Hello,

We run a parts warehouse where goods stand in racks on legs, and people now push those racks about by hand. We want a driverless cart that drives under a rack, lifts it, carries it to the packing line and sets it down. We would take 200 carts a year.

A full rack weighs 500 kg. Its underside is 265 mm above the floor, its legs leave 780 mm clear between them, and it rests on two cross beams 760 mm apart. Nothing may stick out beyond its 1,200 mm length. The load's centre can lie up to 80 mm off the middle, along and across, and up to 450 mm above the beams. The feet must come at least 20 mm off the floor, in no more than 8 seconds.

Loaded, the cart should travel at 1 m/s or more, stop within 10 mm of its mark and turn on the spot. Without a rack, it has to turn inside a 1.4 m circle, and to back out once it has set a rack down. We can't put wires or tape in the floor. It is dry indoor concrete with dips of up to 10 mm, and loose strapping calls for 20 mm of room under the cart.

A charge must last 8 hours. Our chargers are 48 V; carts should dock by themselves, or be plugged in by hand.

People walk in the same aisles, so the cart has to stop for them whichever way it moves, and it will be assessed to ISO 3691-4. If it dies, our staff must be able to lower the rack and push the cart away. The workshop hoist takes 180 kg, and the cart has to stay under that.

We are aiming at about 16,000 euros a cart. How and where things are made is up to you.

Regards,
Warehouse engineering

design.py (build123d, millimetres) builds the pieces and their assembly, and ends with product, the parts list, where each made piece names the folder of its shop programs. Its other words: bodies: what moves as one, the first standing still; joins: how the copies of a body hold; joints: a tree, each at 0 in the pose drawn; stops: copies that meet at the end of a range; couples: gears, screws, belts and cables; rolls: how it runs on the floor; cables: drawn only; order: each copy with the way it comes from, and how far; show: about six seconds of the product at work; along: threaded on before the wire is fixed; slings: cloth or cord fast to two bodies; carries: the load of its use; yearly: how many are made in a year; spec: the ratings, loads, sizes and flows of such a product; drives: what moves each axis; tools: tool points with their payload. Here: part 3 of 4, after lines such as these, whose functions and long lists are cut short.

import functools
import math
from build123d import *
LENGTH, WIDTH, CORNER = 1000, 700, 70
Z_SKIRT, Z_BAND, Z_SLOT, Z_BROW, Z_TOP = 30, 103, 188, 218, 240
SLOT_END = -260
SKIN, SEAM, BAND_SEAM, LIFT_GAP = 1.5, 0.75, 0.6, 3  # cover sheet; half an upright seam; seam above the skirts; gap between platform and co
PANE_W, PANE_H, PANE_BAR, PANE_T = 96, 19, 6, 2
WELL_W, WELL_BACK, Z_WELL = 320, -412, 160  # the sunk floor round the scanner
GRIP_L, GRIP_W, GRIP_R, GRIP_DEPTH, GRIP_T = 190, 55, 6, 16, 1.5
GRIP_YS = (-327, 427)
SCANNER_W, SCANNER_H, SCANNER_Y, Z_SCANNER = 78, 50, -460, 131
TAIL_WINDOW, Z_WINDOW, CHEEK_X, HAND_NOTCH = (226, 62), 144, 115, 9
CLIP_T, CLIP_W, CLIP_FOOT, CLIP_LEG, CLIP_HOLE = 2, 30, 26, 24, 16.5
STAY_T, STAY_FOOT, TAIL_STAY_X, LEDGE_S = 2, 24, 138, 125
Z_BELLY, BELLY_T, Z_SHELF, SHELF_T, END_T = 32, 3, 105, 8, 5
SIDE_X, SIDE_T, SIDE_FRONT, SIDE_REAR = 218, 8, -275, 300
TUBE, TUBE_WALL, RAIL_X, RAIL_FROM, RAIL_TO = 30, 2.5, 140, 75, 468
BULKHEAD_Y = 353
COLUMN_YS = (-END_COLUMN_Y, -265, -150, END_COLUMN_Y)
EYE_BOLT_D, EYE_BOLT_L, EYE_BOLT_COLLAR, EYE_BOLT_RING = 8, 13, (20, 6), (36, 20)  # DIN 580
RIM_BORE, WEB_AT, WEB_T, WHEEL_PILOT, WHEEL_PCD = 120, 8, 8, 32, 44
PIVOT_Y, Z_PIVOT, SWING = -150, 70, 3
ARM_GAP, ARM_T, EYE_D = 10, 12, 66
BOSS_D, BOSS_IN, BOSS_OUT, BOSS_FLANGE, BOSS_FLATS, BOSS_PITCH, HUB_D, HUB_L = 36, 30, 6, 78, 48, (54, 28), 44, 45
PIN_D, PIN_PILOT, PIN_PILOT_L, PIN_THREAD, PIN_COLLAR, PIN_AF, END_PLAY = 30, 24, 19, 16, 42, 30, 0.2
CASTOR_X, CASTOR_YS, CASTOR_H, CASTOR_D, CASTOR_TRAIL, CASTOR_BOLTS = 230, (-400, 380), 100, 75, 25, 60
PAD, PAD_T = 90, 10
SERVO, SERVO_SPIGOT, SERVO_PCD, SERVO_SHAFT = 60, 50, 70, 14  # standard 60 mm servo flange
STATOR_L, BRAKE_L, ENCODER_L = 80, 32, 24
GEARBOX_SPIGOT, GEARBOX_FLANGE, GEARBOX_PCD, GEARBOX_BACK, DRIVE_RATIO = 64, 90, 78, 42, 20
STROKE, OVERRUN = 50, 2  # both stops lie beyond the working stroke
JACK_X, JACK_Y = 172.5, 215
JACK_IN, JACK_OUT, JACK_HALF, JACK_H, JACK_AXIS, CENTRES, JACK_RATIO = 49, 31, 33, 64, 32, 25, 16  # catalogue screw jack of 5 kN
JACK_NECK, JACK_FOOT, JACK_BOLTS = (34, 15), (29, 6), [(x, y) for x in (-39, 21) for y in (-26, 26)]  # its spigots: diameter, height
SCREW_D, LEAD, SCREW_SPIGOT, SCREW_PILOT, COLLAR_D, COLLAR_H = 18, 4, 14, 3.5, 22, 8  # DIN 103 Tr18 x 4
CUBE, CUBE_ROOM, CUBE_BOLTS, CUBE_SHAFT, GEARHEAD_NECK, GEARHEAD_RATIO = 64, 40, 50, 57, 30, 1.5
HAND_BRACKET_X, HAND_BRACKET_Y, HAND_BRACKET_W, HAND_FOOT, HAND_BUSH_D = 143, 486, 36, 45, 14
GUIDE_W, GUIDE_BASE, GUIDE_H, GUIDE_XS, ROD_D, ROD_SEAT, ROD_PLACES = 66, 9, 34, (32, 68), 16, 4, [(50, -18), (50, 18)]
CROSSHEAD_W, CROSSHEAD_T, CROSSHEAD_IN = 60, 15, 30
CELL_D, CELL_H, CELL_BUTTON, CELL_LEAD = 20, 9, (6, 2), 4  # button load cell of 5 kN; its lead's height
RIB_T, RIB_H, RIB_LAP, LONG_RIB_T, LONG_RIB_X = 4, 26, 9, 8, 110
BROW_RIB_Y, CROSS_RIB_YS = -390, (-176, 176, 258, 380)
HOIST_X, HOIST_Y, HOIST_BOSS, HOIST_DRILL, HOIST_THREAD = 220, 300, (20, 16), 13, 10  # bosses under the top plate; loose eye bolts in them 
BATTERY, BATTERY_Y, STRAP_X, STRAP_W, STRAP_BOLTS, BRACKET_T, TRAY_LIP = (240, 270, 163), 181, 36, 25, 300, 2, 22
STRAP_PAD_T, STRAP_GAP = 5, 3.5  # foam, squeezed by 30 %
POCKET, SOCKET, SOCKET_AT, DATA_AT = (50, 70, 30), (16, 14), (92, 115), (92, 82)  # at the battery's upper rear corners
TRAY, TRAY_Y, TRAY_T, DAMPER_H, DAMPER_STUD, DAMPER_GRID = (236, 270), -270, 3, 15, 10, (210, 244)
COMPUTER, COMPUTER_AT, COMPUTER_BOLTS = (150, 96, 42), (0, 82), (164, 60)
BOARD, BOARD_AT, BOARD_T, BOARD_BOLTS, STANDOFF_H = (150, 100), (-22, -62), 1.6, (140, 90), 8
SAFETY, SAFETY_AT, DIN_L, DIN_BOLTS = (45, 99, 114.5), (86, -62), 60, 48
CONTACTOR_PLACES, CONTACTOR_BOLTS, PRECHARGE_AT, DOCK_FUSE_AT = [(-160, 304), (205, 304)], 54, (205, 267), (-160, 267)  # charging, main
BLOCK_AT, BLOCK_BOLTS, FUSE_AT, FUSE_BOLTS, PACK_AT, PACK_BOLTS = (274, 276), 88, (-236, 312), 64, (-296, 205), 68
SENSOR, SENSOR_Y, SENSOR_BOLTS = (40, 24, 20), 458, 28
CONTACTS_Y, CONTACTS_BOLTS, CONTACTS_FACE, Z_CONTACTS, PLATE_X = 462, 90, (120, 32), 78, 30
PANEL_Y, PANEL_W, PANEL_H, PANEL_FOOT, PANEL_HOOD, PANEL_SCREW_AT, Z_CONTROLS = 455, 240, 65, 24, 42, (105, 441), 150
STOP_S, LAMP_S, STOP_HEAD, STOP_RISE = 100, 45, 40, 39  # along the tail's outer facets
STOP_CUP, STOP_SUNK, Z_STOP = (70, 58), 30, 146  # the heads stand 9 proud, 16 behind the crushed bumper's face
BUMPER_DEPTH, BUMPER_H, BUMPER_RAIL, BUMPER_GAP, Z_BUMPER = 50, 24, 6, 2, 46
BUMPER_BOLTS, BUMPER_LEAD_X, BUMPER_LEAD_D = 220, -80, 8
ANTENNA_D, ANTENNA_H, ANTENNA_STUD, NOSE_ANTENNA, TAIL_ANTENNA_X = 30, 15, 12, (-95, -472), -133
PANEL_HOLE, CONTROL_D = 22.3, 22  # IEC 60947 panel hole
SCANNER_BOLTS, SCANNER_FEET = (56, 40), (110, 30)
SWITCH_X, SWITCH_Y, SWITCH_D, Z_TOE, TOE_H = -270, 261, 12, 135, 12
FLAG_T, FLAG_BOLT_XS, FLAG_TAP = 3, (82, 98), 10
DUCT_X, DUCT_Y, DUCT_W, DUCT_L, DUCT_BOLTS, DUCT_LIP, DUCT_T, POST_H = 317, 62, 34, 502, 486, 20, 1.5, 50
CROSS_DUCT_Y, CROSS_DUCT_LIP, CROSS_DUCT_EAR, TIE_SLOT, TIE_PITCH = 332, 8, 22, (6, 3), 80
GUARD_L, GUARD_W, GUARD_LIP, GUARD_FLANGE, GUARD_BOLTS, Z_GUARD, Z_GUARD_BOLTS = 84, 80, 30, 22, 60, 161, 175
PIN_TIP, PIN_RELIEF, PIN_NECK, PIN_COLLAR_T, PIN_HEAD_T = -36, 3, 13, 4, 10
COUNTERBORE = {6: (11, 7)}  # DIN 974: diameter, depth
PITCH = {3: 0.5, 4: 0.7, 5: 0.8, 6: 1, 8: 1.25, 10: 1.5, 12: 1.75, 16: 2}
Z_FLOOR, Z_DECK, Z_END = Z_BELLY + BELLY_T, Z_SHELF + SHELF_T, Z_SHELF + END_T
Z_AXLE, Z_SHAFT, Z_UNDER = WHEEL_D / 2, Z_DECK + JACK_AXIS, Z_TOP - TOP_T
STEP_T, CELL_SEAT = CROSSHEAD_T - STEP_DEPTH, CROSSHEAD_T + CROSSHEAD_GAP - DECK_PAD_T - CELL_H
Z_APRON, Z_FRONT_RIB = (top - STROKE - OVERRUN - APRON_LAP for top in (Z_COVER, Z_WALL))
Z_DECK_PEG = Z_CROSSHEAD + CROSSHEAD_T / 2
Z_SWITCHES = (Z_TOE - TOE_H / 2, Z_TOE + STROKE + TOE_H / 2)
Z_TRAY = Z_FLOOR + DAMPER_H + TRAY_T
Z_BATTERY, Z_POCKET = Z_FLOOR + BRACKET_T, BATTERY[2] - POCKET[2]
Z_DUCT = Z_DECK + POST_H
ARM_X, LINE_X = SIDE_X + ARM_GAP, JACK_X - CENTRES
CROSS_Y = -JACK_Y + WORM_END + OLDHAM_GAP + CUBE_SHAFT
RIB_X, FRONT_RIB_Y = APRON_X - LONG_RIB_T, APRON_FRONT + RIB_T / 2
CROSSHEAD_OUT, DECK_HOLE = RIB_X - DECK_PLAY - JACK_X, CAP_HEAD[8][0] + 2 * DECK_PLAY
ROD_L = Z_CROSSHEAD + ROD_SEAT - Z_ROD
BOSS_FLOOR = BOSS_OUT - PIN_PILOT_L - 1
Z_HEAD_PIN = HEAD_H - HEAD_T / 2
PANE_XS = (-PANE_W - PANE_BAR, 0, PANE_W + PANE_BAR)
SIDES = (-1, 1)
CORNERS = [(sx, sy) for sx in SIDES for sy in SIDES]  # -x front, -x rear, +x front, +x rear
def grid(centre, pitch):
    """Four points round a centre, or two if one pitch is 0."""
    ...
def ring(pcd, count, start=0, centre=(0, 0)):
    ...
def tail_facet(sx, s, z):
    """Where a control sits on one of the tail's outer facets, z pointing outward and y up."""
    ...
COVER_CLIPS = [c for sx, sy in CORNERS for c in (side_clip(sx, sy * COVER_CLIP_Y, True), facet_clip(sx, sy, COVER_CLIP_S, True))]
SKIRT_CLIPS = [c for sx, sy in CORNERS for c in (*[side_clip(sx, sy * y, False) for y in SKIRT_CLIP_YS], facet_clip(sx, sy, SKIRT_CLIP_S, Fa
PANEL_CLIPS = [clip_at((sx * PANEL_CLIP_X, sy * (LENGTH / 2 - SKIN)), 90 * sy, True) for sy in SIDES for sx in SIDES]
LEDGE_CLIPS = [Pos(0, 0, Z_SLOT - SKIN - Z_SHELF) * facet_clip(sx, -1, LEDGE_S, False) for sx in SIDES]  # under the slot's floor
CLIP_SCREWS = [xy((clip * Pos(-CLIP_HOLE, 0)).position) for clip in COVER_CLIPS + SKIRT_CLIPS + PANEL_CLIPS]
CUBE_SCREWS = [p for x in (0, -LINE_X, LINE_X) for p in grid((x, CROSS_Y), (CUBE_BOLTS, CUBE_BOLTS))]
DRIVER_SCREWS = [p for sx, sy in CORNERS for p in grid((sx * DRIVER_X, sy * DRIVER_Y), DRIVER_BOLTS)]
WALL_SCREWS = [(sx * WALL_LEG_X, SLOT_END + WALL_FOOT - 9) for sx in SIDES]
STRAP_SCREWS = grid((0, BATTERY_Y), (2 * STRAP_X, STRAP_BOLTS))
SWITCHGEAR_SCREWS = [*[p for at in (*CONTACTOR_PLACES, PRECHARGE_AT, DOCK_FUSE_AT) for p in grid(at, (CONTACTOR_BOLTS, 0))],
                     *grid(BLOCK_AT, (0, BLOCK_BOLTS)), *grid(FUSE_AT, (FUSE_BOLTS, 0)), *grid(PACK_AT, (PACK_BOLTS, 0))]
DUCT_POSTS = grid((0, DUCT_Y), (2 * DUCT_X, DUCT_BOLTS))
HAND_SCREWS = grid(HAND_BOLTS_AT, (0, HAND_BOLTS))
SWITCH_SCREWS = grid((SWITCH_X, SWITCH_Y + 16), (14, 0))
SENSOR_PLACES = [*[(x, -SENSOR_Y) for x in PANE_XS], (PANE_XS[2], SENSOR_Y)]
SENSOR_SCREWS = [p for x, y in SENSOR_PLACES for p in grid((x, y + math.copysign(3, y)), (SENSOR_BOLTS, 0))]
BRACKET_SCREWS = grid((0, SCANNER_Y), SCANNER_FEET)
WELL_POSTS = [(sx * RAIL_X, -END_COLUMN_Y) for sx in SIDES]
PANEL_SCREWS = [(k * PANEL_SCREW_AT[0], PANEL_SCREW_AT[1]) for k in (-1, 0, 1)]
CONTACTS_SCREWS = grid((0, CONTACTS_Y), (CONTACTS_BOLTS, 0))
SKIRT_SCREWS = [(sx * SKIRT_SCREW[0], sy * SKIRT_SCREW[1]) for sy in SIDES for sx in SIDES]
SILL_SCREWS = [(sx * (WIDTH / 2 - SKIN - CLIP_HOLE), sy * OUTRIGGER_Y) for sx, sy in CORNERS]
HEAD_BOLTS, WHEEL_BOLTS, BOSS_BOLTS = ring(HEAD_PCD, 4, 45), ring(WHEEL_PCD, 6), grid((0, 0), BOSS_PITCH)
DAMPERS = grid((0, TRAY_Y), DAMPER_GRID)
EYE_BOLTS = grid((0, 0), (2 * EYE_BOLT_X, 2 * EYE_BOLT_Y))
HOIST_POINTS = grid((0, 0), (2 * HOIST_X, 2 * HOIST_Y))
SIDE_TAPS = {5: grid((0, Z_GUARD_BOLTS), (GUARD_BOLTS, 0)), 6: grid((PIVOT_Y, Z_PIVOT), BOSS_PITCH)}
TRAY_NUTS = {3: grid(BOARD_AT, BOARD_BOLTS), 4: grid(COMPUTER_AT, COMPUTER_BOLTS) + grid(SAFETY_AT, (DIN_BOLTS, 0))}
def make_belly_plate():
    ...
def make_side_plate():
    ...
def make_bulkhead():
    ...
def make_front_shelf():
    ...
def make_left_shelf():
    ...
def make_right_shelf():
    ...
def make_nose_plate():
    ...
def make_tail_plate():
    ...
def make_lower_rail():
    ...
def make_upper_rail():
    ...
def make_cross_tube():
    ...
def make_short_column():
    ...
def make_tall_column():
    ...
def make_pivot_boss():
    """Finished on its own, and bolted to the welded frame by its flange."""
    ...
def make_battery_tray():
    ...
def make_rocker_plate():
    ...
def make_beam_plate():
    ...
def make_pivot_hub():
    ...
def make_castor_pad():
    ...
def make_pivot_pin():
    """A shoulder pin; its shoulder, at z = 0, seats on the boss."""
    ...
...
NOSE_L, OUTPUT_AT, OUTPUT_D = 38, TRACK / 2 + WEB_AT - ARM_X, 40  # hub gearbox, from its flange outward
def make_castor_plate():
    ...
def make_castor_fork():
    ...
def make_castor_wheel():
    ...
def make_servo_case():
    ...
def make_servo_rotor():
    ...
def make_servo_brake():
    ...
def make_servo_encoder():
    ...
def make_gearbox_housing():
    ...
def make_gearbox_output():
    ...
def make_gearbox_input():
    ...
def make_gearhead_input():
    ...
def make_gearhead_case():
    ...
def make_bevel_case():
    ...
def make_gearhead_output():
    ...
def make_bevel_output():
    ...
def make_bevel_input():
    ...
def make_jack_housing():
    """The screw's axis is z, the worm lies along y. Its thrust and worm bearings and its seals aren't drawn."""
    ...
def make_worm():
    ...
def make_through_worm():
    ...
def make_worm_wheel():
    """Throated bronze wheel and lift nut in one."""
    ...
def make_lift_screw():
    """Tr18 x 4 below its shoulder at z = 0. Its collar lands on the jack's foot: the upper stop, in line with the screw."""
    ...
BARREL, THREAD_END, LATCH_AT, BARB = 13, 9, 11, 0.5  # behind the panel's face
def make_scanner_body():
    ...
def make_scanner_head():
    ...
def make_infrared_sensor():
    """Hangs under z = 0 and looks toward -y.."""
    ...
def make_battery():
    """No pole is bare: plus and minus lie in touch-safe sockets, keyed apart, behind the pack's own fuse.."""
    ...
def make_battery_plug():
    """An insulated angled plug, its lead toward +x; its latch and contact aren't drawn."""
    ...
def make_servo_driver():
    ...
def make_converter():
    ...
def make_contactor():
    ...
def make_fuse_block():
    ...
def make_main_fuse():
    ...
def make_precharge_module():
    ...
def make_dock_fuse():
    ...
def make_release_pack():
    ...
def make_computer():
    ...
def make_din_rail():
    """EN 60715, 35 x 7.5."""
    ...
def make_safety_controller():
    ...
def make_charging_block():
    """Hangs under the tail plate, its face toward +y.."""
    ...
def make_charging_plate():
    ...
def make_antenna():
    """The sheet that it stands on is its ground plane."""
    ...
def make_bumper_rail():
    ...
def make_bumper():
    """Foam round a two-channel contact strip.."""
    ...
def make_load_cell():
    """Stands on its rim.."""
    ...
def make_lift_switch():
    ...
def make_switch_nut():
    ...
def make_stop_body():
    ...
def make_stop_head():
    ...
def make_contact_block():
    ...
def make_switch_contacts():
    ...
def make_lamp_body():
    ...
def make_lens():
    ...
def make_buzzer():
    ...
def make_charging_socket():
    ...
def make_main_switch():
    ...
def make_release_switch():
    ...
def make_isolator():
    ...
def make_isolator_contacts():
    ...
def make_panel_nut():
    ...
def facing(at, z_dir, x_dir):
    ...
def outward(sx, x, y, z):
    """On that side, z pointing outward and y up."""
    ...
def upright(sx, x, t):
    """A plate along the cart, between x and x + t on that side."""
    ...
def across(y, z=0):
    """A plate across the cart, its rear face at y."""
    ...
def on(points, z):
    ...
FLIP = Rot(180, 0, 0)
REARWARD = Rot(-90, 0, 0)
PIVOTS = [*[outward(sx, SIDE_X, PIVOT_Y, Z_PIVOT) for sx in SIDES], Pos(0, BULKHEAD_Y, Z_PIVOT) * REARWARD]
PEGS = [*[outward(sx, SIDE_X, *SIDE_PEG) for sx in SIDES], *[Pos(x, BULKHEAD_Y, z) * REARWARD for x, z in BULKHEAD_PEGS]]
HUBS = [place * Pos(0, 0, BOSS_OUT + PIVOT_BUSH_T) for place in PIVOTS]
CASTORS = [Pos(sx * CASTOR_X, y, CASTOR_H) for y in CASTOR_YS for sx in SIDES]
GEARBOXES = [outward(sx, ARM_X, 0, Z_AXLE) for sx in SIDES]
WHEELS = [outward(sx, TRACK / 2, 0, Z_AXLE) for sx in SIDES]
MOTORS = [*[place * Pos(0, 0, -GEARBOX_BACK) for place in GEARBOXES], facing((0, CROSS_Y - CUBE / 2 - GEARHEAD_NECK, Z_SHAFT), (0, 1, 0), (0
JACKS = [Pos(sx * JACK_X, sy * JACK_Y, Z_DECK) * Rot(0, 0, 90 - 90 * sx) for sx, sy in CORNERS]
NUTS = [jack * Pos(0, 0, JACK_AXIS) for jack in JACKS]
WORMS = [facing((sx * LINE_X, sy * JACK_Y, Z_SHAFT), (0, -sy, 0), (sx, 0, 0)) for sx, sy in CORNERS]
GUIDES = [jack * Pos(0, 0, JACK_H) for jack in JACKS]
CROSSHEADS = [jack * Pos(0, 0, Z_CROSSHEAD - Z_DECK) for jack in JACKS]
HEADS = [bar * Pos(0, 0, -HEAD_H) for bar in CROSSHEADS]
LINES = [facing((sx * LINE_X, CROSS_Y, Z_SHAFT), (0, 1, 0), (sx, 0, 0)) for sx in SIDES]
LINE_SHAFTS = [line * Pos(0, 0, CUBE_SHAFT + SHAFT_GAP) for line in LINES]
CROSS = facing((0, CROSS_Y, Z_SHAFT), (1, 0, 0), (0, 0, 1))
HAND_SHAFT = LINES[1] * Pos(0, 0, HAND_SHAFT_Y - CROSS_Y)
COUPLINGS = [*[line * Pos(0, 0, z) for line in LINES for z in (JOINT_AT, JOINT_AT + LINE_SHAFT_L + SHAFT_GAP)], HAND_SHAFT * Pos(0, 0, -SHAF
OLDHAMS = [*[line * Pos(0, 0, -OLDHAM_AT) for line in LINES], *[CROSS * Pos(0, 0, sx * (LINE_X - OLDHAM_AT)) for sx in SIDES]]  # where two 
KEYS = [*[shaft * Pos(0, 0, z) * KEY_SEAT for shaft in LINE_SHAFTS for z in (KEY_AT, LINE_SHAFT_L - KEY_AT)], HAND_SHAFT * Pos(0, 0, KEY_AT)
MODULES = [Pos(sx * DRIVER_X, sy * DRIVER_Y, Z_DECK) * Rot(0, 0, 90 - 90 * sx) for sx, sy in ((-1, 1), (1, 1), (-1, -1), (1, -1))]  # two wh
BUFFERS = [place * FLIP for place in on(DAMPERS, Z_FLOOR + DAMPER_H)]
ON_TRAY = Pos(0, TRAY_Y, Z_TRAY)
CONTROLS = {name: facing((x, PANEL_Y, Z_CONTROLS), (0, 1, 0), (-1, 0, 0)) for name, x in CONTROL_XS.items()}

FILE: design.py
STOPS = [tail_facet(sx, STOP_S, Z_STOP) * Pos(0, 0, -STOP_SUNK) for sx in SIDES]
LAMPS = [tail_facet(sx, LAMP_S, Z_CONTROLS) for sx in SIDES]
ANTENNAS = [Pos(*NOSE_ANTENNA, Z_WELL + SKIN), Pos(TAIL_ANTENNA_X, LENGTH / 2, Z_CONTROLS) * REARWARD]
BLOCK = Pos(*BLOCK_AT, Z_DECK) * Rot(0, 0, 90)
SWITCHES = [Pos(SWITCH_X, SWITCH_Y, z) * Rot(90, 0, 0) for z in Z_SWITCHES]
FLAG = CROSSHEADS[1] * across(-CROSSHEAD_W / 2)
STRAPS = [Pos(sx * STRAP_X, BATTERY_Y, Z_FLOOR) * Rot(0, 0, 90) for sx in SIDES]
PACK_PLUGS = [Pos(sx * SOCKET_AT[0], BATTERY_Y + SOCKET_AT[1], Z_BATTERY + Z_POCKET) * Rot(0, 0, 90 - 90 * sx) for sx in SIDES]  # plus, minus
SCANNER = Pos(0, SCANNER_Y, Z_SCANNER)
TAIL = Rot(0, 0, 180)
STAYS = [turn * Pos(0, -LENGTH / 2) * upright(sx, x - STAY_T / 2, STAY_T) for turn, x in ((Location(), PANE_XS[2] / 2), (TAIL, TAIL_STAY_X)) for sx in SIDES]

if __name__ == "__main__":
    cap, button, flanged = make_cap_screw, make_button_screw, make_flange_screw

    def each(places, piece):
        return [place * piece for place in places]

    def each_at(places, points, z, piece):
        return [place * Pos(x, y, z) * piece for place in places for x, y in points]

    assembly = Compound(children=[
        Pos(0, 0, Z_BELLY) * make_belly_plate(),  # Belly plate-1
        *each(on(SKIRT_SCREWS + SILL_SCREWS, Z_FLOOR) + [place * FLIP for place in on(STRAP_SCREWS, Z_BELLY)], make_clinch_nut(5)),  # Belly nut
        *each([upright(sx, SIDE_X - SIDE_T, SIDE_T) for sx in SIDES], make_side_plate()),  # Side plate
        across(BULKHEAD_Y) * make_bulkhead(),  # Bulkhead-1
        *each([Pos(sx * RAIL_X, sy * RAIL_FROM, Z_FLOOR + TUBE / 2) * Rot(-90 * sy, 0, 0) for sx, sy in CORNERS], make_lower_rail()),  # Lower rail
        *each([Pos(sx * RAIL_X, RAIL_FROM, Z_SHELF - TUBE / 2) * REARWARD for sx in SIDES], make_upper_rail()),  # Upper rail
        outward(1, SIDE_T - SIDE_X, TUBE / 2 - RAIL_FROM, Z_FLOOR + TUBE / 2) * make_cross_tube(),  # Cross tube-1
        *each([Pos(sx * RAIL_X, y, Z_FLOOR + TUBE) for sx in SIDES for y in COLUMN_YS], make_short_column()),  # Short column
        *each([Pos(sx * RAIL_X, RAIL_FROM - TUBE / 2, Z_FLOOR) for sx in SIDES], make_tall_column()),  # Tall column
        *each(PIVOTS, make_pivot_boss()),  # Pivot boss
        *each_at(PIVOTS, BOSS_BOLTS, BOSS_OUT, make_sunk_screw(6, 16)),  # Boss screw
        Pos(0, 0, Z_SHELF) * make_front_shelf(),  # Front shelf-1
        Pos(0, 0, Z_SHELF) * make_right_shelf(),  # Right shelf-1
        Pos(0, 0, Z_SHELF) * make_left_shelf(),  # Left shelf-1
        Pos(0, 0, Z_SHELF) * make_nose_plate(),  # Nose plate-1
        Pos(0, 0, Z_SHELF) * make_tail_plate(),  # Tail plate-1
        Pos(0, BATTERY_Y, Z_FLOOR) * make_battery_tray(),  # Battery tray-1
        *each([Pos(x, y, Z_DECK) * Rot(0, 0, math.degrees(math.atan2(y, x))) for x, y in EYE_BOLTS], make_eye_bolt()),  # Eye bolt

        *each([upright(sx, ARM_X, ARM_T) for sx in SIDES], make_rocker_plate()),  # Rocker plate
        across(BULKHEAD_Y + ARM_GAP + ARM_T) * make_beam_plate(),  # Beam plate-1
        *each(HUBS, make_pivot_hub()),  # Pivot hub
        *each([hub * end for hub in HUBS for end in (FLIP, Pos(0, 0, HUB_L))], make_pivot_bush()),  # Pivot bush
        *each([pivot * Pos(0, 0, BOSS_OUT) for pivot in PIVOTS], make_pivot_pin()),  # Pivot pin
        *each(PEGS, make_stop_peg()),  # Stop peg
        *each(CASTORS, make_castor_pad()),  # Castor pad
        *each(CASTORS, make_castor_plate()),  # Castor plate
        *each(CASTORS, make_castor_fork()),  # Castor fork
        *each([castor * outward(sx, (CASTOR_WEB + CASTOR_TREAD) / 2 + 0.2, CASTOR_TRAIL, CASTOR_D / 2 - CASTOR_H) for castor in CASTORS for sx in SIDES], make_castor_wheel()),  # Castor wheel
        *each_at(CASTORS, grid((0, 0), (CASTOR_BOLTS, CASTOR_BOLTS)), PAD_T, cap(8, 30)),  # Castor screw
        *each_at(CASTORS, grid((0, 0), (CASTOR_BOLTS, CASTOR_BOLTS)), -CASTOR_PLATE_T, FLIP * make_lock_nut(8)),  # Castor nut
        *each(GEARBOXES, make_gearbox_housing()),  # Gearbox housing
        *each(GEARBOXES, make_gearbox_output()),  # Gearbox output
        *each(MOTORS[:2], make_gearbox_input()),  # Gearbox input
        *each_at(GEARBOXES, ring(GEARBOX_PCD, 6), ARM_T, cap(6, 20)),  # Gearbox screw
        *each(MOTORS[:2], make_servo_case()),  # Drive motor
        *each(MOTORS[:2], make_servo_rotor()),  # Drive rotor
        *each_at(MOTORS[:2], [(0, 0)], -STATOR_L, make_servo_brake()),  # Drive brake
        *each_at(MOTORS[:2], [(0, 0)], -STATOR_L - BRAKE_L, make_servo_encoder()),  # Drive encoder
        *each([motor * Pos(x, y, -8) * FLIP for motor in MOTORS for x, y in ring(SERVO_PCD, 4, 45)], cap(5, 16)),  # Motor screw
        *each(WHEELS, make_wheel_core()),  # Wheel core
        *each(WHEELS, make_wheel_tread()),  # Wheel tread
        *each_at(WHEELS, WHEEL_BOLTS, WEB_AT + WEB_T, cap(6, 16)),  # Wheel screw

        MOTORS[2] * make_servo_case(),  # Lift motor-1
        MOTORS[2] * make_servo_rotor(),  # Lift rotor-1
        MOTORS[2] * Pos(0, 0, -STATOR_L) * make_servo_encoder(),  # Lift encoder-1
        Pos(0, CROSS_Y, Z_SHAFT) * make_gearhead_case(),  # Gearhead case-1
        MOTORS[2] * make_gearhead_input(),  # Gearhead input-1
        CROSS * make_gearhead_output(),  # Gearhead output-1
        *each([Pos(sx * LINE_X, CROSS_Y, Z_SHAFT) * Rot(0, 90 - 90 * sx, 0) for sx in SIDES], make_bevel_case()),  # Bevel case
        *each([facing((sx * LINE_X, CROSS_Y, Z_SHAFT), (-sx, 0, 0), (0, 0, 1)) for sx in SIDES], make_bevel_input()),  # Bevel input
        *each(LINES, make_bevel_output()),  # Bevel output
        *each(on(CUBE_SCREWS, Z_DECK + CUBE - 7), cap(6, 65)),  # Cube screw
        *each(LINE_SHAFTS, make_line_shaft()),  # Line shaft
        HAND_SHAFT * make_hand_shaft(),  # Hand shaft-1
        Pos(HAND_BRACKET_X, HAND_BRACKET_Y, Z_END) * make_hand_bracket(),  # Hand bracket-1
        Pos(LINE_X, HAND_BRACKET_Y, Z_SHAFT) * REARWARD * make_hand_bush(),  # Hand bush-1
        *each(COUPLINGS, make_coupling()),  # Coupling
        *each(OLDHAMS, make_oldham_coupling()),  # Oldham coupling
        *each(KEYS, make_shaft_key()),  # Shaft key
        *each(JACKS, make_jack_housing()),  # Jack housing
        *each(WORMS[:3], make_worm()),  # Worm

        WORMS[3] * make_through_worm(),  # Through worm-1
        *each(NUTS, make_worm_wheel()),  # Worm wheel
        *each(HEADS, make_lift_screw()),  # Lift screw
        *each(GUIDES, make_guide_block()),  # Guide block
        *each_at(GUIDES, ROD_PLACES, 0, FLIP * make_guide_bush()),  # Lower guide bush
        *each_at(GUIDES, ROD_PLACES, GUIDE_H, make_guide_bush()),  # Guide bush
        *each_at(GUIDES, JACK_BOLTS, GUIDE_BASE, cap(6, 80)),  # Jack screw
        *each_at(GUIDES, [(0, 0)], GUIDE_BASE, make_bellows()),  # Bellows
        *each(HEADS, make_screw_head()),  # Screw head
        *each([head * across(0, Z_HEAD_PIN) for head in HEADS], make_spring_pin()),  # Spring pin
        *each_at(CROSSHEADS, ROD_PLACES, ROD_SEAT - ROD_L, make_guide_rod()),  # Guide rod
        *each(CROSSHEADS, make_crosshead()),  # Crosshead
        *each_at(CROSSHEADS, ROD_PLACES, CROSSHEAD_T - COUNTERBORE[6][1], cap(6, 16)),  # Rod screw
        *each_at(CROSSHEADS, HEAD_BOLTS, STEP_T - COUNTERBORE[6][1], cap(6, 12)),  # Head screw
        *each_at(CROSSHEADS, [(0, 0)], CELL_SEAT, make_load_cell()),  # Load cell
        FLAG * make_switch_flag(),  # Switch flag-1
        *each_at([FLAG], [(x, CROSSHEAD_T / 2) for x in FLAG_BOLT_XS], FLAG_T, button(4, 10)),  # Flag screw

        Pos(0, 0, Z_UNDER) * make_top_plate(),  # Top plate-1
        Pos(0, 0, Z_BROW) * make_fascia(),  # Fascia-1
        *each([Pos(0, y, Z_TOP - GRIP_DEPTH - GRIP_T) for y in GRIP_YS], make_grip_cup()),  # Grip cup
        *each(on(HOIST_POINTS, Z_UNDER), make_hoist_boss()),  # Hoist boss
        Pos(0, 0, Z_APRON) * make_apron(),  # Apron-1
        across(BROW_RIB_Y + RIB_T / 2, Z_UNDER) * make_brow_rib(),  # Brow rib-1
        across(FRONT_RIB_Y + RIB_T / 2, Z_UNDER) * make_front_rib(),  # Front rib-1
        *each([across(y + RIB_T / 2, Z_UNDER) for y in CROSS_RIB_YS], make_cross_rib()),  # Cross rib
        *each([Pos(0, 0, Z_UNDER) * upright(sx, LONG_RIB_X - LONG_RIB_T / 2, LONG_RIB_T) for sx in SIDES], make_long_rib()),  # Long rib
        *each([Pos(0, 0, Z_UNDER) * upright(sx, RIB_X, LONG_RIB_T) for sx in SIDES], make_side_rib()),  # Side rib
        *each_at(CROSSHEADS, [(0, 0)], CELL_SEAT + CELL_H, make_deck_pad()),  # Deck pad
        *each([outward(sx, JACK_X + CROSSHEAD_OUT, sy * JACK_Y, Z_DECK_PEG) for sx, sy in CORNERS], cap(8, 16)),  # Platform screw

        Pos(0, 0, Z_BAND) * make_right_cover(),  # Right cover-1
        Pos(0, 0, Z_BAND) * make_left_cover(),  # Left cover-1
        *each_at(STOPS, [(0, 0)], -SKIN, make_stop_cup()),  # Stop cup
        *each([Pos(0, 0, Z_SKIRT) * turn for turn in (TAIL, Location())], make_skirt_a()),  # Skirt A
        *each([Pos(0, 0, Z_SKIRT) * turn for turn in (Location(), TAIL)], make_skirt_b()),  # Skirt B
        across(SKIN - LENGTH / 2, Z_BAND) * make_nose_panel(),  # Nose panel-1
        across(LENGTH / 2, Z_BAND) * make_tail_panel(),  # Tail panel-1
        *each([upright(sx, CHEEK_X, STAY_T) for sx in SIDES], make_tail_cheek()),  # Tail cheek
        Pos(0, -LENGTH / 2) * make_nose_skirt(),  # Nose skirt-1
        TAIL * Pos(0, -LENGTH / 2) * make_tail_skirt(),  # Tail skirt-1
        *each(STAYS, make_skirt_stay()),  # Skirt stay
        *each([Pos(x, 0) * across(SKIN + PANE_T - LENGTH / 2, Z_BAND - 0.2) for x in PANE_XS], make_pane()),  # Pane
        TAIL * Pos(-PANE_XS[2], 0) * across(SKIN + PANE_T - LENGTH / 2, Z_BAND - 0.2) * make_tail_pane(),  # Tail pane-1
        *each(COVER_CLIPS + SKIRT_CLIPS + PANEL_CLIPS + LEDGE_CLIPS, make_cover_clip()),  # Cover clip
        *each([place * FLIP for place in on(CLIP_SCREWS, Z_SHELF - CLIP_T)], flanged(5, 8)),  # Clip screw
        *each([place * FLIP for place in on(SKIRT_SCREWS + SILL_SCREWS, Z_BELLY - SKIN)], flanged(5, 8)),  # Skirt screw
        Pos(0, 0, Z_SLOT - SKIN) * make_slot_floor(),  # Slot floor-1
        Pos(0, SLOT_END, Z_DECK) * make_slot_wall(),  # Slot wall-1
        Pos(0, WELL_BACK, Z_WELL) * make_scanner_well(),  # Scanner well-1
        *each(on(WELL_POSTS, Z_END), make_post()),  # Well post
        *each(on(WELL_POSTS, Z_WELL + SKIN) + on(WALL_SCREWS, Z_DECK + SKIN), flanged(5, 8)),  # Slot screw

        SCANNER * make_scanner_body(),  # Scanner-1
        SCANNER * Pos(0, 0, SCANNER_H) * make_scanner_head(),  # Scanner head-1
        Pos(0, SCANNER_Y, Z_END) * make_scanner_bracket(),  # Scanner bracket-1
        *each_at([SCANNER * FLIP], grid((0, 0), SCANNER_BOLTS), BRACKET_T, cap(4, 8)),  # Scanner screw
        *each(on(BRACKET_SCREWS + PANEL_SCREWS, Z_END + BRACKET_T) + on(STRAP_SCREWS, Z_FLOOR + BRACKET_T) + on(HAND_SCREWS, Z_END + BRACKET_T), cap(5, 8)),  # Bracket screw
        *each([Pos(x, y, Z_SHELF) * Rot(0, 0, 180 * (y > 0)) for x, y in SENSOR_PLACES], make_infrared_sensor()),  # Infrared sensor
        *each(on(SENSOR_SCREWS, Z_END), cap(3, 12)),  # Sensor screw
        Pos(0, BATTERY_Y, Z_BATTERY) * make_battery(),  # Battery-1
        *each(PACK_PLUGS, make_battery_plug()),  # Battery plug
        *each(STRAPS, make_battery_strap()),  # Battery strap
        *each_at(STRAPS, [(0, 0)], Z_BATTERY + BATTERY[2] + STRAP_GAP - STRAP_PAD_T - Z_FLOOR, make_strap_pad()),  # Strap pad
        *each(MODULES[:3], make_servo_driver()),  # Servo driver
        MODULES[3] * make_converter(),  # Converter-1
        *each(on(DRIVER_SCREWS, Z_DECK + 3) + on(SWITCH_SCREWS, Z_DECK + BRACKET_T), cap(4, 10)),  # Module screw
        *each(on(CONTACTOR_PLACES, Z_DECK), make_contactor()),  # Contactor
        Pos(*PRECHARGE_AT, Z_DECK) * make_precharge_module(),  # Precharge module-1
        Pos(*DOCK_FUSE_AT, Z_DECK) * make_dock_fuse(),  # Dock fuse-1
        Pos(*PACK_AT, Z_DECK) * make_release_pack(),  # Release pack-1
        BLOCK * make_fuse_block(),  # Fuse block-1
        Pos(*FUSE_AT, Z_DECK) * make_main_fuse(),  # Main fuse-1
        *each(on(SWITCHGEAR_SCREWS, Z_DECK + 4), cap(5, 10)),  # Switchgear screw
        *each(BUFFERS, make_damper_foot()),  # Damper foot
        *each(BUFFERS, make_damper_rubber()),  # Damper rubber
        *each(BUFFERS, make_damper_top()),  # Damper top
        ON_TRAY * Pos(0, 0, -TRAY_T) * make_electronics_tray(),  # Electronics tray-1
        *each([place * FLIP for place in on(DAMPERS, Z_BELLY)], button(4, 6)),  # Damper screw
        *each(on(DAMPERS, Z_TRAY), make_lock_nut(4)),  # Damper nut
        *each_at([ON_TRAY], TRAY_NUTS[4], -TRAY_T, FLIP * make_clinch_nut(4)),  # Tray nut
        *each_at([ON_TRAY], TRAY_NUTS[3], -TRAY_T, FLIP * make_clinch_nut(3)),  # Standoff nut
        ON_TRAY * Pos(*COMPUTER_AT) * make_computer(),  # Computer-1
        *each_at([ON_TRAY], grid(COMPUTER_AT, COMPUTER_BOLTS), 2, cap(4, 8)),  # Computer screw
        ON_TRAY * Pos(*SAFETY_AT) * make_din_rail(),  # DIN rail-1
        *each_at([ON_TRAY], grid(SAFETY_AT, (DIN_BOLTS, 0)), 1, cap(4, 6)),  # Rail screw
        ON_TRAY * Pos(*SAFETY_AT) * make_safety_controller(),  # Safety controller-1
        *each_at([ON_TRAY], TRAY_NUTS[3], 0, make_board_standoff()),  # Board standoff
        ON_TRAY * Pos(*BOARD_AT, STANDOFF_H) * make_control_board(),  # Control board-1
        *each_at([ON_TRAY], TRAY_NUTS[3], STANDOFF_H + BOARD_T, cap(3, 6)),  # Board screw
        Pos(0, CONTACTS_Y, Z_SHELF) * make_charging_block(),  # Charging block-1
        *each([Pos(sx * PLATE_X, LENGTH / 2, Z_CONTACTS) for sx in SIDES], make_charging_plate()),  # Charging plate
        *each(on(CONTACTS_SCREWS, Z_END), cap(5, 16)),  # Charging screw
        Pos(0, 0, Z_BUMPER) * make_bumper_rail(),  # Bumper rail-1
        Pos(0, 0, Z_BUMPER) * make_bumper(),  # Bumper-1
        *each([Pos(sx * BUMPER_BOLTS / 2, 0) * across(LENGTH / 2 - SKIN, Z_BUMPER) for sx in SIDES], button(5, 8)),  # Bumper screw
        *each(ANTENNAS, make_antenna()),  # Antenna
        *each_at(ANTENNAS, [(0, 0)], -SKIN - 4, make_switch_nut()),  # Antenna nut
        Pos(0, PANEL_Y, Z_END) * make_control_panel(),  # Control panel-1
        *each(STOPS, make_stop_body()),  # Stop button
        *each(STOPS, make_stop_head()),  # Stop head
        *each(STOPS, make_contact_block()),  # Stop contacts
        *each(LAMPS, make_lamp_body()),  # Lamp
        *each(LAMPS, make_lens()),  # Lamp lens
        CONTROLS["release"] * make_release_switch(),  # Release switch-1
        CONTROLS["release"] * make_switch_contacts(),  # Release contacts-1
        CONTROLS["start"] * make_lamp_body(),  # Start button-1
        CONTROLS["start"] * make_lens(),  # Start cap-1
        CONTROLS["isolator"] * make_isolator(),  # Isolator-1
        CONTROLS["isolator"] * make_isolator_contacts(),  # Isolator contacts-1
        CONTROLS["buzzer"] * make_buzzer(),  # Buzzer-1
        CONTROLS["main"] * make_main_switch(),  # Main switch-1
        CONTROLS["main"] * make_switch_contacts(),  # Switch contacts-1
        CONTROLS["socket"] * make_charging_socket(),  # Charging socket-1
        *each([*CONTROLS.values(), *[place * Pos(0, 0, BRACKET_T - SKIN) for place in STOPS + LAMPS]], make_panel_nut()),  # Panel nut
        Pos(SWITCH_X, SWITCH_Y, Z_DECK) * make_switch_bracket(),  # Switch bracket-1
        *each(SWITCHES, make_lift_switch()),  # Lift switch
        *each([switch * Pos(0, 0, z) for switch in SWITCHES for z in (0, -BRACKET_T - 4)], make_switch_nut()),  # Switch nut
        *each([Pos(sx * (SIDE_X - SIDE_T), 0, Z_GUARD) * Rot(0, 0, 90 - 90 * sx) for sx in SIDES], make_shaft_guard()),  # Shaft guard
        *each([outward(sx, SIDE_X - SIDE_T - BRACKET_T, y, z) * FLIP for sx in SIDES for y, z in SIDE_TAPS[5]], cap(5, 8)),  # Guard screw
        *each(on(DUCT_POSTS, Z_DECK), make_post()),  # Duct post
        *each([Pos(sx * DUCT_X, DUCT_Y, Z_DUCT) * Rot(0, 0, 90 - 90 * sx) for sx in SIDES], make_cable_duct()),  # Cable duct
        Pos(0, CROSS_DUCT_Y, Z_DUCT + DUCT_T) * make_cross_duct(),  # Cross duct-1
        *each(on(DUCT_POSTS[::2], Z_DUCT + DUCT_T) + on(DUCT_POSTS[1::2], Z_DUCT + 2 * DUCT_T), button(5, 10)),  # Duct screw
    ])


# ---------------------------------------------------------------- Product

def n(piece, *numbers):
    """Copies by number; a pair in brackets is a run."""
    return [f"{piece}-{k}" for number in numbers for k in (range(number[0], number[1] + 1) if isinstance(number, tuple) else [number])]


def share(piece, k, count, skip=0):
    """The k-th lot of count copies."""
    return n(piece, (skip + k * count + 1, skip + (k + 1) * count))


def kth(k, *pieces):
    return [f"{piece}-{k + 1}" for piece in pieces]


def made(name, material, finish, **more):
    return {name: {"folder": name.lower().replace(" ", "_"), "material": material, "finish": finish, **more}}


def unit(bought, parts):
    """The parts of one bought unit: name, material, finish, grams and perhaps threads."""
    return {p[0]: {"bought": bought, "material": p[1], "finish": p[2], "grams": p[3], **({"threads": p[4]} if len(p) > 4 else {})} for p in parts}


def threads(d, points, z0, z1, male=False, pitch=None):
    return [{"male": male, "d": d, "pitch": pitch or PITCH[d], "from": [x, y, z0], "to": [x, y, z1]} for x, y in points]


def post_threads(d, high, stud):
    return threads(d, MIDDLE, 0, -stud, True) + threads(d, MIDDLE, high, high - min(2 * d, high - 2))


MIDDLE = [(0, 0)]
BLACK, ORANGE, FRAME = "#38383a paint", "#f84e28 paint", "#55585c paint"
S235, S355, DC01, ALLOY, C45, CASE = "mild steel S235", "structural steel S355", "steel DC01", "aluminium 6061-T6", "steel C45", "case-hardening steel 16MnCr5"
CONTROL_THREAD, SWITCH_THREAD = [threads(CONTROL_D, MIDDLE, -0.5, -end, True, 1.5) for end in (BARREL, THREAD_END)]
GEARHEAD_FACE = -CUBE / 2 - GEARHEAD_NECK

PIECES = {name: piece for entry in [
    *[made(name, S235, FRAME) for name in ("Belly plate", "Lower rail", "Upper rail", "Cross tube", "Short column", "Tall column", "Nose plate", "Tail plate", "Battery tray")],
    *[made(name, S355, FRAME) for name in ("Side plate", "Bulkhead", "Front shelf", "Right shelf", "Left shelf", "Stop peg")],
    made("Pivot boss", S355, "zinc steel", threads=threads(PIN_THREAD, MIDDLE, BOSS_FLOOR, -BOSS_IN)),
    *[made(name, S355, FRAME) for name in ("Rocker plate", "Beam plate", "Pivot hub", "Castor pad")],
    made("Pivot pin", CASE, "ground steel", threads=threads(PIN_THREAD, MIDDLE, -PIN_PILOT_L - PIN_RELIEF, PIN_TIP, True)),
    made("Wheel core", "cast iron", "grey iron"), made("Wheel tread", "TPU", "#2a2a2a plastic"),
    made("Guide block", ALLOY, "aluminium"), made("Guide rod", "hardened shaft steel", "ground steel"),
    *[made(name, C45, "blackened steel") for name in ("Line shaft", "Hand shaft")], made("Screw head", C45, "zinc steel"),
    made("Switch flag", S235, "zinc steel"), made("Crosshead", S355, "zinc steel"), made("Deck pad", "wear steel 450 HB", "blackened steel"),
    *[made(name, S355, BLACK) for name in ("Top plate", "Apron", "Fascia", "Brow rib", "Front rib", "Cross rib", "Long rib", "Side rib", "Control panel")],
    made("Grip cup", S235, BLACK),
    made("Hoist boss", S355, BLACK, threads=threads(EYE_BOLT_D, MIDDLE, 0, -HOIST_THREAD)),
    *[made(name, DC01, BLACK) for name in ("Right cover", "Left cover", "Nose panel", "Tail panel", "Slot floor", "Slot wall", "Scanner well", "Cover clip", "Tail cheek", "Scanner bracket", "Stop cup")],
    *[made(name, DC01, ORANGE) for name in ("Skirt A", "Skirt B", "Nose skirt", "Tail skirt", "Skirt stay")],
    *[made(name, "acrylic", "#303032 plastic") for name in ("Pane", "Tail pane")], made("Strap pad", "foam", "black foam"), made("Control board", "FR4", "green"),
    *[made(name, DC01, "zinc steel") for name in ("Battery strap", "Switch bracket", "Hand bracket", "Shaft guard", "Cable duct", "Cross duct")],
    made("Electronics tray", "aluminium 5052-H32", "aluminium"),
    {f"{name} screw": {"bought": size} for name, size in {
        "Castor": "ISO4762 M8x30", "Gearbox": "ISO4762 M6x20", "Motor": "ISO4762 M5x16", "Wheel": "ISO4762 M6x16", "Cube": "ISO4762 M6x65",
        "Boss": "ISO10642 M6x16", "Jack": "ISO4762 M6x80", "Rod": "ISO4762 M6x16", "Head": "ISO4762 M6x12", "Flag": "ISO7380 M4x10", "Platform": "ISO4762 M8x16",
        "Bumper": "ISO7380 M5x8", "Guard": "ISO4762 M5x8",
        "Scanner": "ISO4762 M4x8", "Bracket": "ISO4762 M5x8", "Sensor": "ISO4762 M3x12", "Module": "ISO4762 M4x10", "Switchgear": "ISO4762 M5x10", "Damper": "ISO7380 M4x6",
        "Computer": "ISO4762 M4x8", "Rail": "ISO4762 M4x6", "Board": "ISO4762 M3x6", "Charging": "ISO4762 M5x16", "Duct": "ISO7380 M5x10"}.items()},
    unit("flange button screw ISO 7380-2 M5 x 8", [(f"{name} screw", "steel", "blackened steel", 2.6, threads(5, MIDDLE, 0, -8, True)) for name in ("Clip", "Skirt", "Slot")]),
    {f"{name} nut": {"bought": size} for name, size in {"Castor": "ISO7040 M8", "Damper": "ISO10511 M4", "Belly": "CLINCH M5", "Tray": "CLINCH M4", "Standoff": "CLINCH M3"}.items()},
    unit("eye bolt DIN580 M8, 140 kg, steel C15E, zinc-plated", [("Eye bolt", "forged steel C15E", "zinc steel", 47, threads(EYE_BOLT_D, MIDDLE, 0, -EYE_BOLT_L, True))]),
    unit("flanged composite bush 30 x 34 x 16, flange 42", [("Pivot bush", "mild steel strip with sintered bronze and PTFE lining", "tin-plated steel", 32)]),
    unit("flanged sintered bush 16 x 22 x 16, flange 28 x 3", [(name, "sintered bronze", "bronze", 24) for name in ("Guide bush", "Lower guide bush")]),
    {"Hand bush": {"bought": "slit plastic clip bush 12 x 14 for 2 mm sheet", "material": "acetal (POM)", "finish": "black plastic", "grams": 0.3, "flexible": True}},
    unit("parallel key DIN6885 A 4 x 4 x 10, steel C45", [("Shaft key", C45, "bright steel", 1.2)]),
    unit("spring pin ISO 8752, 5 x 45", [("Spring pin", "spring steel", "oiled spring steel", 4.2)]),
    unit("flexible clamp coupling 25 x 30, bores 12 with keyway, 9 N m", [("Coupling", "aluminium", "aluminium", 30)]),
    unit("Oldham coupling 25 x 30, clamp hubs, bores 12 with keyway, 4.5 N m, offset to 1.5", [("Oldham coupling", "aluminium", "aluminium", 28)]),
    unit("fabric bellows 34 / 30 x 50, 18 to 90 long, elastic cuffs", [("Bellows", "fabric", "black fabric", 12)]),
    unit("brass hexagon spacer M3 x 8 with stud", [("Board standoff", "brass", "brass", 1.8, post_threads(3, STANDOFF_H, 6))]),
    unit("steel hexagon spacer M5 x 50 with stud", [(name, "steel", "blackened steel", 21, post_threads(5, POST_H, 8)) for name in ("Well post", "Duct post")]),
    unit("rubber buffer mount 15 x 15 M4, stud 10 mm and tapped hole", [("Damper foot", "zinc steel", "zinc steel", 2.3, threads(4, MIDDLE, DAMPER_H, DAMPER_H - 4)), ("Damper rubber", "rubber", "black rubber", 2.4),
                                                                        ("Damper top", "zinc steel", "zinc steel", 2.9, threads(4, MIDDLE, 0, -DAMPER_STUD, True))]),
    unit("twin-wheel swivel castor for AGVs, 75 x 22 polyurethane, plate 80 x 80, 300 kg", [
        ("Castor plate", "steel", "zinc steel", 550), ("Castor fork", "steel", "zinc steel", 450),
        ("Castor wheel", "polyurethane on aluminium", "#2a2a2a plastic", 190)]),
    unit("planetary hub gearbox size 64, 20:1, 44 N m, wheel load 350 kg", [
        ("Gearbox housing", "steel", "blackened steel", 1150, threads(6, ring(GEARBOX_PCD, 6), 0, -8) + threads(5, ring(SERVO_PCD, 4, 45), -GEARBOX_BACK, 12 - GEARBOX_BACK)),
        ("Gearbox output", "steel", "bright steel", 420, threads(6, WHEEL_BOLTS, OUTPUT_AT, OUTPUT_AT - 10)), ("Gearbox input", "steel", "bright steel", 90)]),
    unit("servo motor 60 mm, 48 V 400 W, 1.27 N m, 3000 rpm, with 24 V brake 1.5 N m and 1000-line encoder", [
        ("Drive motor", "aluminium", "#202022 paint", 950), ("Drive rotor", "steel", "bright steel", 370), ("Drive brake", "steel", "grey steel", 480), ("Drive encoder", "PA6", "black plastic", 90)]),
    unit("servo motor 60 mm, 48 V 400 W, 1.27 N m, 3000 rpm, with 1000-line encoder", [
        ("Lift motor", "aluminium", "#202022 paint", 950), ("Lift rotor", "steel", "bright steel", 370), ("Lift encoder", "PA6", "black plastic", 90)]),
    unit("bevel gearbox size 64, 1.5:1, servo flange 60, double output 12", [
        ("Gearhead case", "aluminium", "#3a5a8c paint", 1050, [{"male": False, "d": 5, "pitch": PITCH[5], "from": [x, GEARHEAD_FACE, z], "to": [x, GEARHEAD_FACE + 12, z]} for x, z in ring(SERVO_PCD, 4, 45)]),
        ("Gearhead input", "steel", "bright steel", 90), ("Gearhead output", "steel", "bright steel", 160)]),
    unit("bevel gearbox size 64, 1:1, T form, shafts 12", [("Bevel case", "aluminium", "#3a5a8c paint", 850), ("Bevel input", "steel", "bright steel", 50), ("Bevel output", "steel", "bright steel", 105)]),
    unit("worm gearbox screw jack 5 kN, 16:1, ground worm, throated wheel, lead screw Tr18 x 4 with stop collar", [
        ("Jack housing", "aluminium", "#3a5a8c paint", 950), ("Worm", CASE, "ground steel", 105), ("Through worm", CASE, "ground steel", 135),
        ("Worm wheel", "phosphor bronze", "bronze", 145), ("Lift screw", C45, "bright steel", 290)]),
    unit("safety laser scanner 24 V 6 W, 270 degrees, 5 m protective field, 8 field sets, Ethernet", [
        ("Scanner", "aluminium", "#3c3c3e paint", 650, threads(4, grid((0, 0), SCANNER_BOLTS), 0, 8)), ("Scanner head", "PC", "#141414 plastic", 100)]),
    unit("infrared distance sensor 24 V 0.5 W, 5 m", [("Infrared sensor", "ABS", "black plastic", 25, threads(3, grid((0, -3), (SENSOR_BOLTS, 0)), 0, -9))]),
    unit("LiFePO4 battery pack 48 V 40 Ah, steel case, with BMS protection, 100 A fuse, thermistor, CAN and two keyed touch-safe 120 A plugs", [
        ("Battery", "steel", "#2c4f8c paint", 20000), ("Battery plug", "PA6", "orange plastic", 30)]),
    unit("servo driver 48 V, 15 A, 35 A peak, CANopen, 24 V logic supply, two-channel safe torque off", [("Servo driver", "aluminium", "#26282c paint", 380)]),
    unit("DC-DC converter 48 V to 24 V, 150 W", [("Converter", "aluminium", "aluminium", 420)]),
    unit("sealed DC contactor 100 A, coil 24 V 6 W, with mirror contact", [("Contactor", "PA6", "black plastic", 190)]),
    unit("precharge module 60 V, relay 24 V 1 W with resistor 22 ohm 25 W", [("Precharge module", "PA6", "black plastic", 55)]),
    unit("covered fuse terminal 60 V, with a 0.5 A fuse and a 47 k resistor in series", [("Dock fuse", "PA6", "grey plastic", 30)]),
    unit("back-up battery pack 24 V 0.8 Ah with charger, fuse, protection and thermistor", [("Release pack", "ABS", "black plastic", 210)]),
    unit("fuse block 58 V 100 A with negative bar, two feeds: 3 x 20 A, and 30 A and 5 A fuses", [("Fuse block", "PA6", "grey plastic", 170)]),
    unit("bolt-down fuse 58 V 60 A in covered holder", [("Main fuse", "PA6", "black plastic", 60)]),
    unit("fanless navigation computer 24 V 25 W with Wi-Fi, CAN, Ethernet and inertial sensor", [("Computer", "aluminium", "#26282c paint", 850)]),
    unit("DIN rail EN 60715 35 x 7.5, 60 long", [("DIN rail", "steel", "zinc steel", 20)]),
    unit("programmable safety controller 24 V 5 W for DIN rail, with speed monitor, delayed two-channel outputs and CANopen", [("Safety controller", "PA6", "yellow plastic", 380)]),
    unit("safety bumper 24 V, two channels, 24 high and 50 deep, cut to shape on its rail", [
        ("Bumper rail", "aluminium", "aluminium", 270, [{"male": False, "d": 5, "pitch": PITCH[5], "from": [x, y, 0], "to": [x, y + BUMPER_GAP + BUMPER_RAIL, 0]} for x, y in grid((0, LENGTH / 2), (BUMPER_BOLTS, 0))]),
        ("Bumper", "foam", "black foam", 200)]),
    unit("two-pole charging contact block 60 V 50 A", [("Charging block", "PA6", "black plastic", 260, threads(5, grid((0, 0), (CONTACTS_BOLTS, 0)), 0, -13)), ("Charging plate", "copper", "copper", 30)]),
    unit("through-hole Wi-Fi antenna 2.4 / 5 GHz for metal sheet, stud M12 x 1", [("Antenna", "ABS", "black plastic", 20, threads(ANTENNA_STUD, MIDDLE, 0, -12, True, 1))]),
    unit("emergency stop button 22 mm, 40 mm head, twist release, 2 NC", [("Stop button", "PA6", "yellow plastic", 14, CONTROL_THREAD), ("Stop head", "PA6", "red plastic", 14), ("Stop contacts", "PA6", "grey plastic", 28)]),
    unit("signal lamp 22 mm, LED, 24 V 0.5 W, amber", [("Lamp", "PA6", "black plastic", 14, CONTROL_THREAD), ("Lamp lens", "PC", "#ffb000 plastic", 4)]),
    unit("panel selector switch 22 mm, 2 positions, maintained, 2 NO, 10 A", [("Main switch", "PA6", "black plastic", 22, SWITCH_THREAD), ("Switch contacts", "PA6", "grey plastic", 28)]),
    unit("panel key switch 22 mm, 2 positions, maintained, 2 NO + 1 NC, 10 A", [("Release switch", "PA6", "black plastic", 40, SWITCH_THREAD), ("Release contacts", "PA6", "grey plastic", 32)]),
    unit("battery isolator switch 60 V 80 A, one 22 mm hole, lockable", [("Isolator", "PA6", "red plastic", 30, SWITCH_THREAD), ("Isolator contacts", "PA6", "grey plastic", 140)]),
    unit("push button 22 mm, 24 V, 1 NO", [("Start button", "PA6", "black plastic", 16, CONTROL_THREAD), ("Start cap", "PC", "green plastic", 4)]),
    unit("charging socket 22 mm, touch-safe, 2 poles and pilot, 60 V 25 A", [("Charging socket", "zinc", "nickel", 35, CONTROL_THREAD)]),
    unit("panel buzzer 22 mm, 24 V 0.5 W", [("Buzzer", "PA6", "black plastic", 18, CONTROL_THREAD)]),
    unit("fixing ring M22 x 1.5", [("Panel nut", "PA6", "grey plastic", 3, threads(CONTROL_D, MIDDLE, -BRACKET_T, -BRACKET_T - 6, pitch=1.5))]),
    unit("button load cell 20 x 9, 5 kN, safe to 7.5 kN, 350 ohm bridge, 2 mV/V, with flexing lead", [("Load cell", "stainless steel", "bright steel", 17)]),
    unit("inductive proximity switch M12, NPN, 24 V, 4 mm", [("Lift switch", "brass", "nickel", 25, threads(SWITCH_D, MIDDLE, 10, -24, True, 1))]),
    unit("thin nut M12 x 1, 17 across flats", [(name, "brass", "nickel", 4, threads(SWITCH_D, MIDDLE, 0, 4, pitch=1)) for name in ("Switch nut", "Antenna nut")]),
] for name, piece in entry.items()}

SIDE_NAMES = ("right", "left")  # -x, +x
CASTOR_NAMES = ("front right", "front left", "rear right", "rear left")
JACK_NAMES = ("front right", "rear right", "front left", "rear left")
ARMS = ("right rocker", "left rocker", "end beam")
DECK = [*kth(0, "Top plate", "Fascia", "Apron", "Brow rib", "Front rib"), *n("Cross rib", (1, 4)), *n("Long rib", 1, 2), *n("Side rib", 1, 2), *n("Grip cup", 1, 2), *n("Hoist boss", (1, 4))]
JACK_WORMS = [*n("Worm", (1, 3)), "Through worm-1"]


def castor_mount(k):
    return kth(k, "Castor pad", "Castor plate") + share("Castor screw", k, 4) + share("Castor nut", k, 4)

BODIES = {
    "frame": ["Belly plate-1"],
    "platform": [*DECK, *n("Head screw", (1, 16)), *n("Guide rod", (1, 8)), *n("Rod screw", (1, 8)), "Switch flag-1", *n("Flag screw", 1, 2),
                 *[c for k in range(4) for c in kth(k, "Lift screw", "Screw head", "Spring pin", "Crosshead", "Load cell", "Deck pad", "Platform screw")]],
    "end beam": ["Beam plate-1", "Pivot hub-3", *share("Pivot bush", 2, 2), *castor_mount(2), *castor_mount(3)],
    "cross shaft": ["Gearhead output-1", *n("Bevel input", 1, 2), *n("Oldham coupling", 3, 4)],
    "lift rotor": ["Lift rotor-1", "Gearhead input-1"],
}
JOINTS = [{"name": "lift", "type": "slide", "on": "frame", "moves": "platform", "at": list((GUIDES[3] * Pos(*ROD_PLACES[1], GUIDE_H - 5)).position), "axis": [0, 0, 1],
           "range": [-OVERRUN, STROKE + OVERRUN]}]


def hinge(body, base, place, axis, **more):
    JOINTS.append({"name": body, "type": "hinge", "on": base, "moves": body, "at": list(place.position), "axis": axis, **more})


for k, (arm, hub) in enumerate(zip(ARMS, HUBS)):
    hinge(arm, "frame", hub * Pos(0, 0, HUB_L / 2), [1, 0, 0] if k < 2 else [0, 1, 0], range=[-SWING, SWING], holds_by="load")  # the floor holds it, and moves it between its stops
for k, side in enumerate(SIDE_NAMES):
    BODIES[ARMS[k]] = [*kth(k, "Rocker plate", "Pivot hub", "Gearbox housing", "Drive motor", "Drive brake", "Drive encoder"), *share("Pivot bush", k, 2),
                       *share("Gearbox screw", k, 6), *share("Motor screw", k, 4), *castor_mount(k)]
    BODIES[f"{side} wheel"] = kth(k, "Gearbox output", "Wheel core", "Wheel tread") + share("Wheel screw", k, 6)
    BODIES[f"{side} rotor"] = kth(k, "Drive rotor", "Gearbox input")
    BODIES[f"{side} line"] = [*kth(k, "Bevel output", "Line shaft", "Oldham coupling"), *JACK_WORMS[2 * k:2 * k + 2], *share("Coupling", k, 2), *share("Shaft key", k, 2)]
    hinge(f"{side} wheel", ARMS[k], GEARBOXES[k] * Pos(0, 0, NOSE_L - 10), [1, 0, 0])
    hinge(f"{side} rotor", ARMS[k], MOTORS[k], [1, 0, 0])
    hinge(f"{side} line", "frame", LINES[k], [0, 1, 0])
BODIES["left line"] += ["Hand shaft-1", "Coupling-5", "Shaft key-5"]
for k, name in enumerate(CASTOR_NAMES):
    BODIES[f"{name} swivel"], BODIES[f"{name} castor"] = kth(k, "Castor fork"), share("Castor wheel", k, 2)  # the twin wheels really turn each by itself
    hinge(f"{name} swivel", ARMS[min(k, 2)], CASTORS[k] * Pos(0, 0, -17), [0, 0, 1])
    hinge(f"{name} castor", f"{name} swivel", CASTORS[k] * Pos(0, CASTOR_TRAIL, CASTOR_D / 2 - CASTOR_H), [1, 0, 0])
for k, name in enumerate(JACK_NAMES):
    BODIES[f"{name} nut"] = kth(k, "Worm wheel")
    hinge(f"{name} nut", "frame", NUTS[k], [0, 0, 1])
hinge("cross shaft", "frame", CROSS, [1, 0, 0])
hinge("lift rotor", "frame", MOTORS[2], [0, 1, 0])

# The lift's train is listed from the platform back to the motor, though the motor drives it and the screws lock themselves
COUPLES = [
    *[{"follows": f"{side} rotor", "drive": f"{side} wheel", "ratio": DRIVE_RATIO, "between": kth(k, "Gearbox input", "Gearbox output"), "unit": True} for k, side in enumerate(SIDE_NAMES)],
    *[{"follows": f"{name} nut", "drive": "lift", "ratio": -360 / LEAD, "between": kth(k, "Worm wheel", "Lift screw"), "unit": True} for k, name in enumerate(JACK_NAMES)],
    *[{"follows": f"{name.split()[1]} line", "drive": f"{name} nut", "ratio": CORNERS[k][0] * JACK_RATIO, "between": [JACK_WORMS[k], f"Worm wheel-{k + 1}"], "unit": True}
      for k, name in enumerate(JACK_NAMES)],
    {"follows": "cross shaft", "drive": "left line", "ratio": 1, "between": ["Bevel input-2", "Bevel output-2"], "unit": True},
    {"follows": "right line", "drive": "cross shaft", "ratio": -1, "between": ["Bevel output-1", "Bevel input-1"], "unit": True},
    {"follows": "lift rotor", "drive": "cross shaft", "ratio": GEARHEAD_RATIO, "between": ["Gearhead input-1", "Gearhead output-1"], "unit": True},
]


def join(kind, piece, *others):
    return [[piece, other, kind] for other in others]


def pairs(kind, firsts, seconds):
    return [[a, b, kind] for a, b in zip(firsts, seconds, strict=True)]


def twice(copies):
    return [c for c in copies for _ in range(2)]


SKIRTS = ("Skirt B-1", "Skirt A-1", "Skirt A-2", "Skirt B-2")  # in the order of CORNERS
SHEETS = {"Right cover-1": n("Cover clip", (1, 4)), "Left cover-1": n("Cover clip", (5, 8)), **{skirt: share("Cover clip", k, 3, 8) for k, skirt in enumerate(SKIRTS)},
          "Nose panel-1": n("Cover clip", 21, 22), "Tail panel-1": n("Cover clip", 23, 24)}
BACKING = {"Right cover-1": ["Cover clip-25", "Stop cup-1"], "Left cover-1": ["Cover clip-26", "Stop cup-2"], "Tail panel-1": n("Tail cheek", 1, 2),
           "Nose skirt-1": n("Skirt stay", 1, 2), "Tail skirt-1": n("Skirt stay", 3, 4)}

# Every thread that has no lock nut is set with medium thread locker, the pivot pins too; it isn't listed as a join
JOINS = [
    # Frame: MIG fillets, plug welds in the battery tray
    *join("weld", "Belly plate-1", *n("Side plate", 1, 2), *n("Lower rail", (1, 4)), *n("Tall column", 1, 2), "Cross tube-1", "Bulkhead-1", "Battery tray-1"),
    *join("weld", "Cross tube-1", *n("Side plate", 1, 2), *n("Lower rail", 1, 3)),
    *join("weld", "Bulkhead-1", *n("Upper rail", 1, 2), *n("Lower rail", 2, 4)),
    *pairs("weld", twice(n("Tall column", 1, 2)), ["Lower rail-2", "Upper rail-1", "Lower rail-4", "Upper rail-2"]),
    *pairs("weld", n("Short column", (1, 8)), n("Lower rail", 1, 1, 1, 2, 3, 3, 3, 4)),
    *pairs("weld", n("Stop peg", (1, 4)), [*n("Side plate", 1, 2), *n("Bulkhead", 1, 1)]),
    *join("press", "Belly plate-1", *n("Belly nut", (1, 12))),
    *join("weld", "Front shelf-1", *n("Side plate", 1, 2), *n("Short column", 2, 3, 6, 7)),
    *join("weld", "Right shelf-1", "Side plate-1", "Upper rail-1"), *join("weld", "Left shelf-1", "Side plate-2", "Upper rail-2"),
    *join("weld", "Nose plate-1", *n("Short column", 1, 5)), *join("weld", "Tail plate-1", *n("Short column", 4, 8)),
    # Rockers and end beam
    *pairs("weld", n("Pivot hub", (1, 3)), [*n("Rocker plate", 1, 2), "Beam plate-1"]),
    *pairs("weld", n("Castor pad", (1, 4)), [*n("Rocker plate", 1, 2), *n("Beam plate", 1, 1)]),
    *pairs("press", n("Pivot bush", (1, 6)), twice(n("Pivot hub", (1, 3)))),
    *pairs("overmould", n("Wheel tread", 1, 2), n("Wheel core", 1, 2)),
    # Lift
    *pairs("press", n("Shaft key", (1, 5)), [*twice(n("Line shaft", 1, 2)), "Hand shaft-1"]),
    *pairs("clamp", twice(n("Coupling", (1, 5))), ["Bevel output-1", *n("Line shaft", 1, 1), "Worm-2", "Bevel output-2", *n("Line shaft", 2, 2), *n("Through worm", 1, 1), "Hand shaft-1"]),
    *pairs("clamp", twice(n("Oldham coupling", (1, 4))), ["Worm-1", "Bevel output-1", "Worm-3", "Bevel output-2", "Bevel input-1", *n("Gearhead output", 1, 1), "Bevel input-2"]),
    *pairs("press", n("Spring pin", (1, 4)), n("Screw head", (1, 4))), *pairs("press", n("Spring pin", (1, 4)), n("Lift screw", (1, 4))),
    *[j for bush in ("Guide bush", "Lower guide bush") for j in pairs("press", n(bush, (1, 8)), twice(n("Guide block", (1, 4))))],
    *pairs("press", n("Bellows", (1, 4)), n("Jack housing", (1, 4))),  # elastic cuffs, stretched over the jack's neck and over the screw's head
    *join("snap", "Hand bush-1", "Hand bracket-1"),
    # Platform: stitch welds from below
    *join("weld", "Top plate-1", *DECK[1:]),
    *join("weld", "Apron-1", "Fascia-1", "Front rib-1"),
    *[j for rib in DECK[9:13] for j in join("weld", rib, *DECK[1:9])],
    *join("glue", "Top plate-1", *n("Deck pad", (1, 4))), *pairs("rests", n("Deck pad", (1, 4)), n("Load cell", (1, 4))),
    *pairs("glue", n("Load cell", (1, 4)), n("Crosshead", (1, 4))),  # bedded in silicone, which also holds the lead in its groove
    # Covers: spot welds on the clips, TIG tacks on what stands on edge
    *[j for sheet, pieces in [*SHEETS.items(), *BACKING.items()] for j in join("weld", sheet, *pieces)],
    *join("weld", "Slot floor-1", "Slot wall-1", "Scanner well-1"),
    *join("glue", "Nose skirt-1", *n("Pane", (1, 3))), *join("glue", "Tail skirt-1", "Tail pane-1"),
    # Electrics
    *join("press", "Electronics tray-1", *n("Tray nut", (1, 6)), *n("Standoff nut", (1, 4))),
    *pairs("glue", n("Battery strap", 1, 2), n("Strap pad", 1, 2)), *join("snap", "Safety controller-1", "DIN rail-1"),
    *pairs("snap", kth(0, "Release contacts", "Isolator contacts", "Switch contacts"), kth(0, "Release switch", "Isolator", "Main switch")),
]

ABOVE, BELOW, AHEAD, BEHIND = (0, 0, 1), (0, 0, -1), (0, -1, 0), (0, 1, 0)


def put(copies, way=ABOVE, travel=250):
    return {"put": [copies] if isinstance(copies, str) else copies, "from": list(way), "travel": travel}


def steer(copies, *moves):
    return {"put": [copies] if isinstance(copies, str) else copies, "path": [list(m) for m in moves]}


def group(name, first, *steps):
    return {"group": name, "steps": [{"put": [first] if isinstance(first, str) else first}, *steps]}


def out(sx):
    return sx, 0, 0
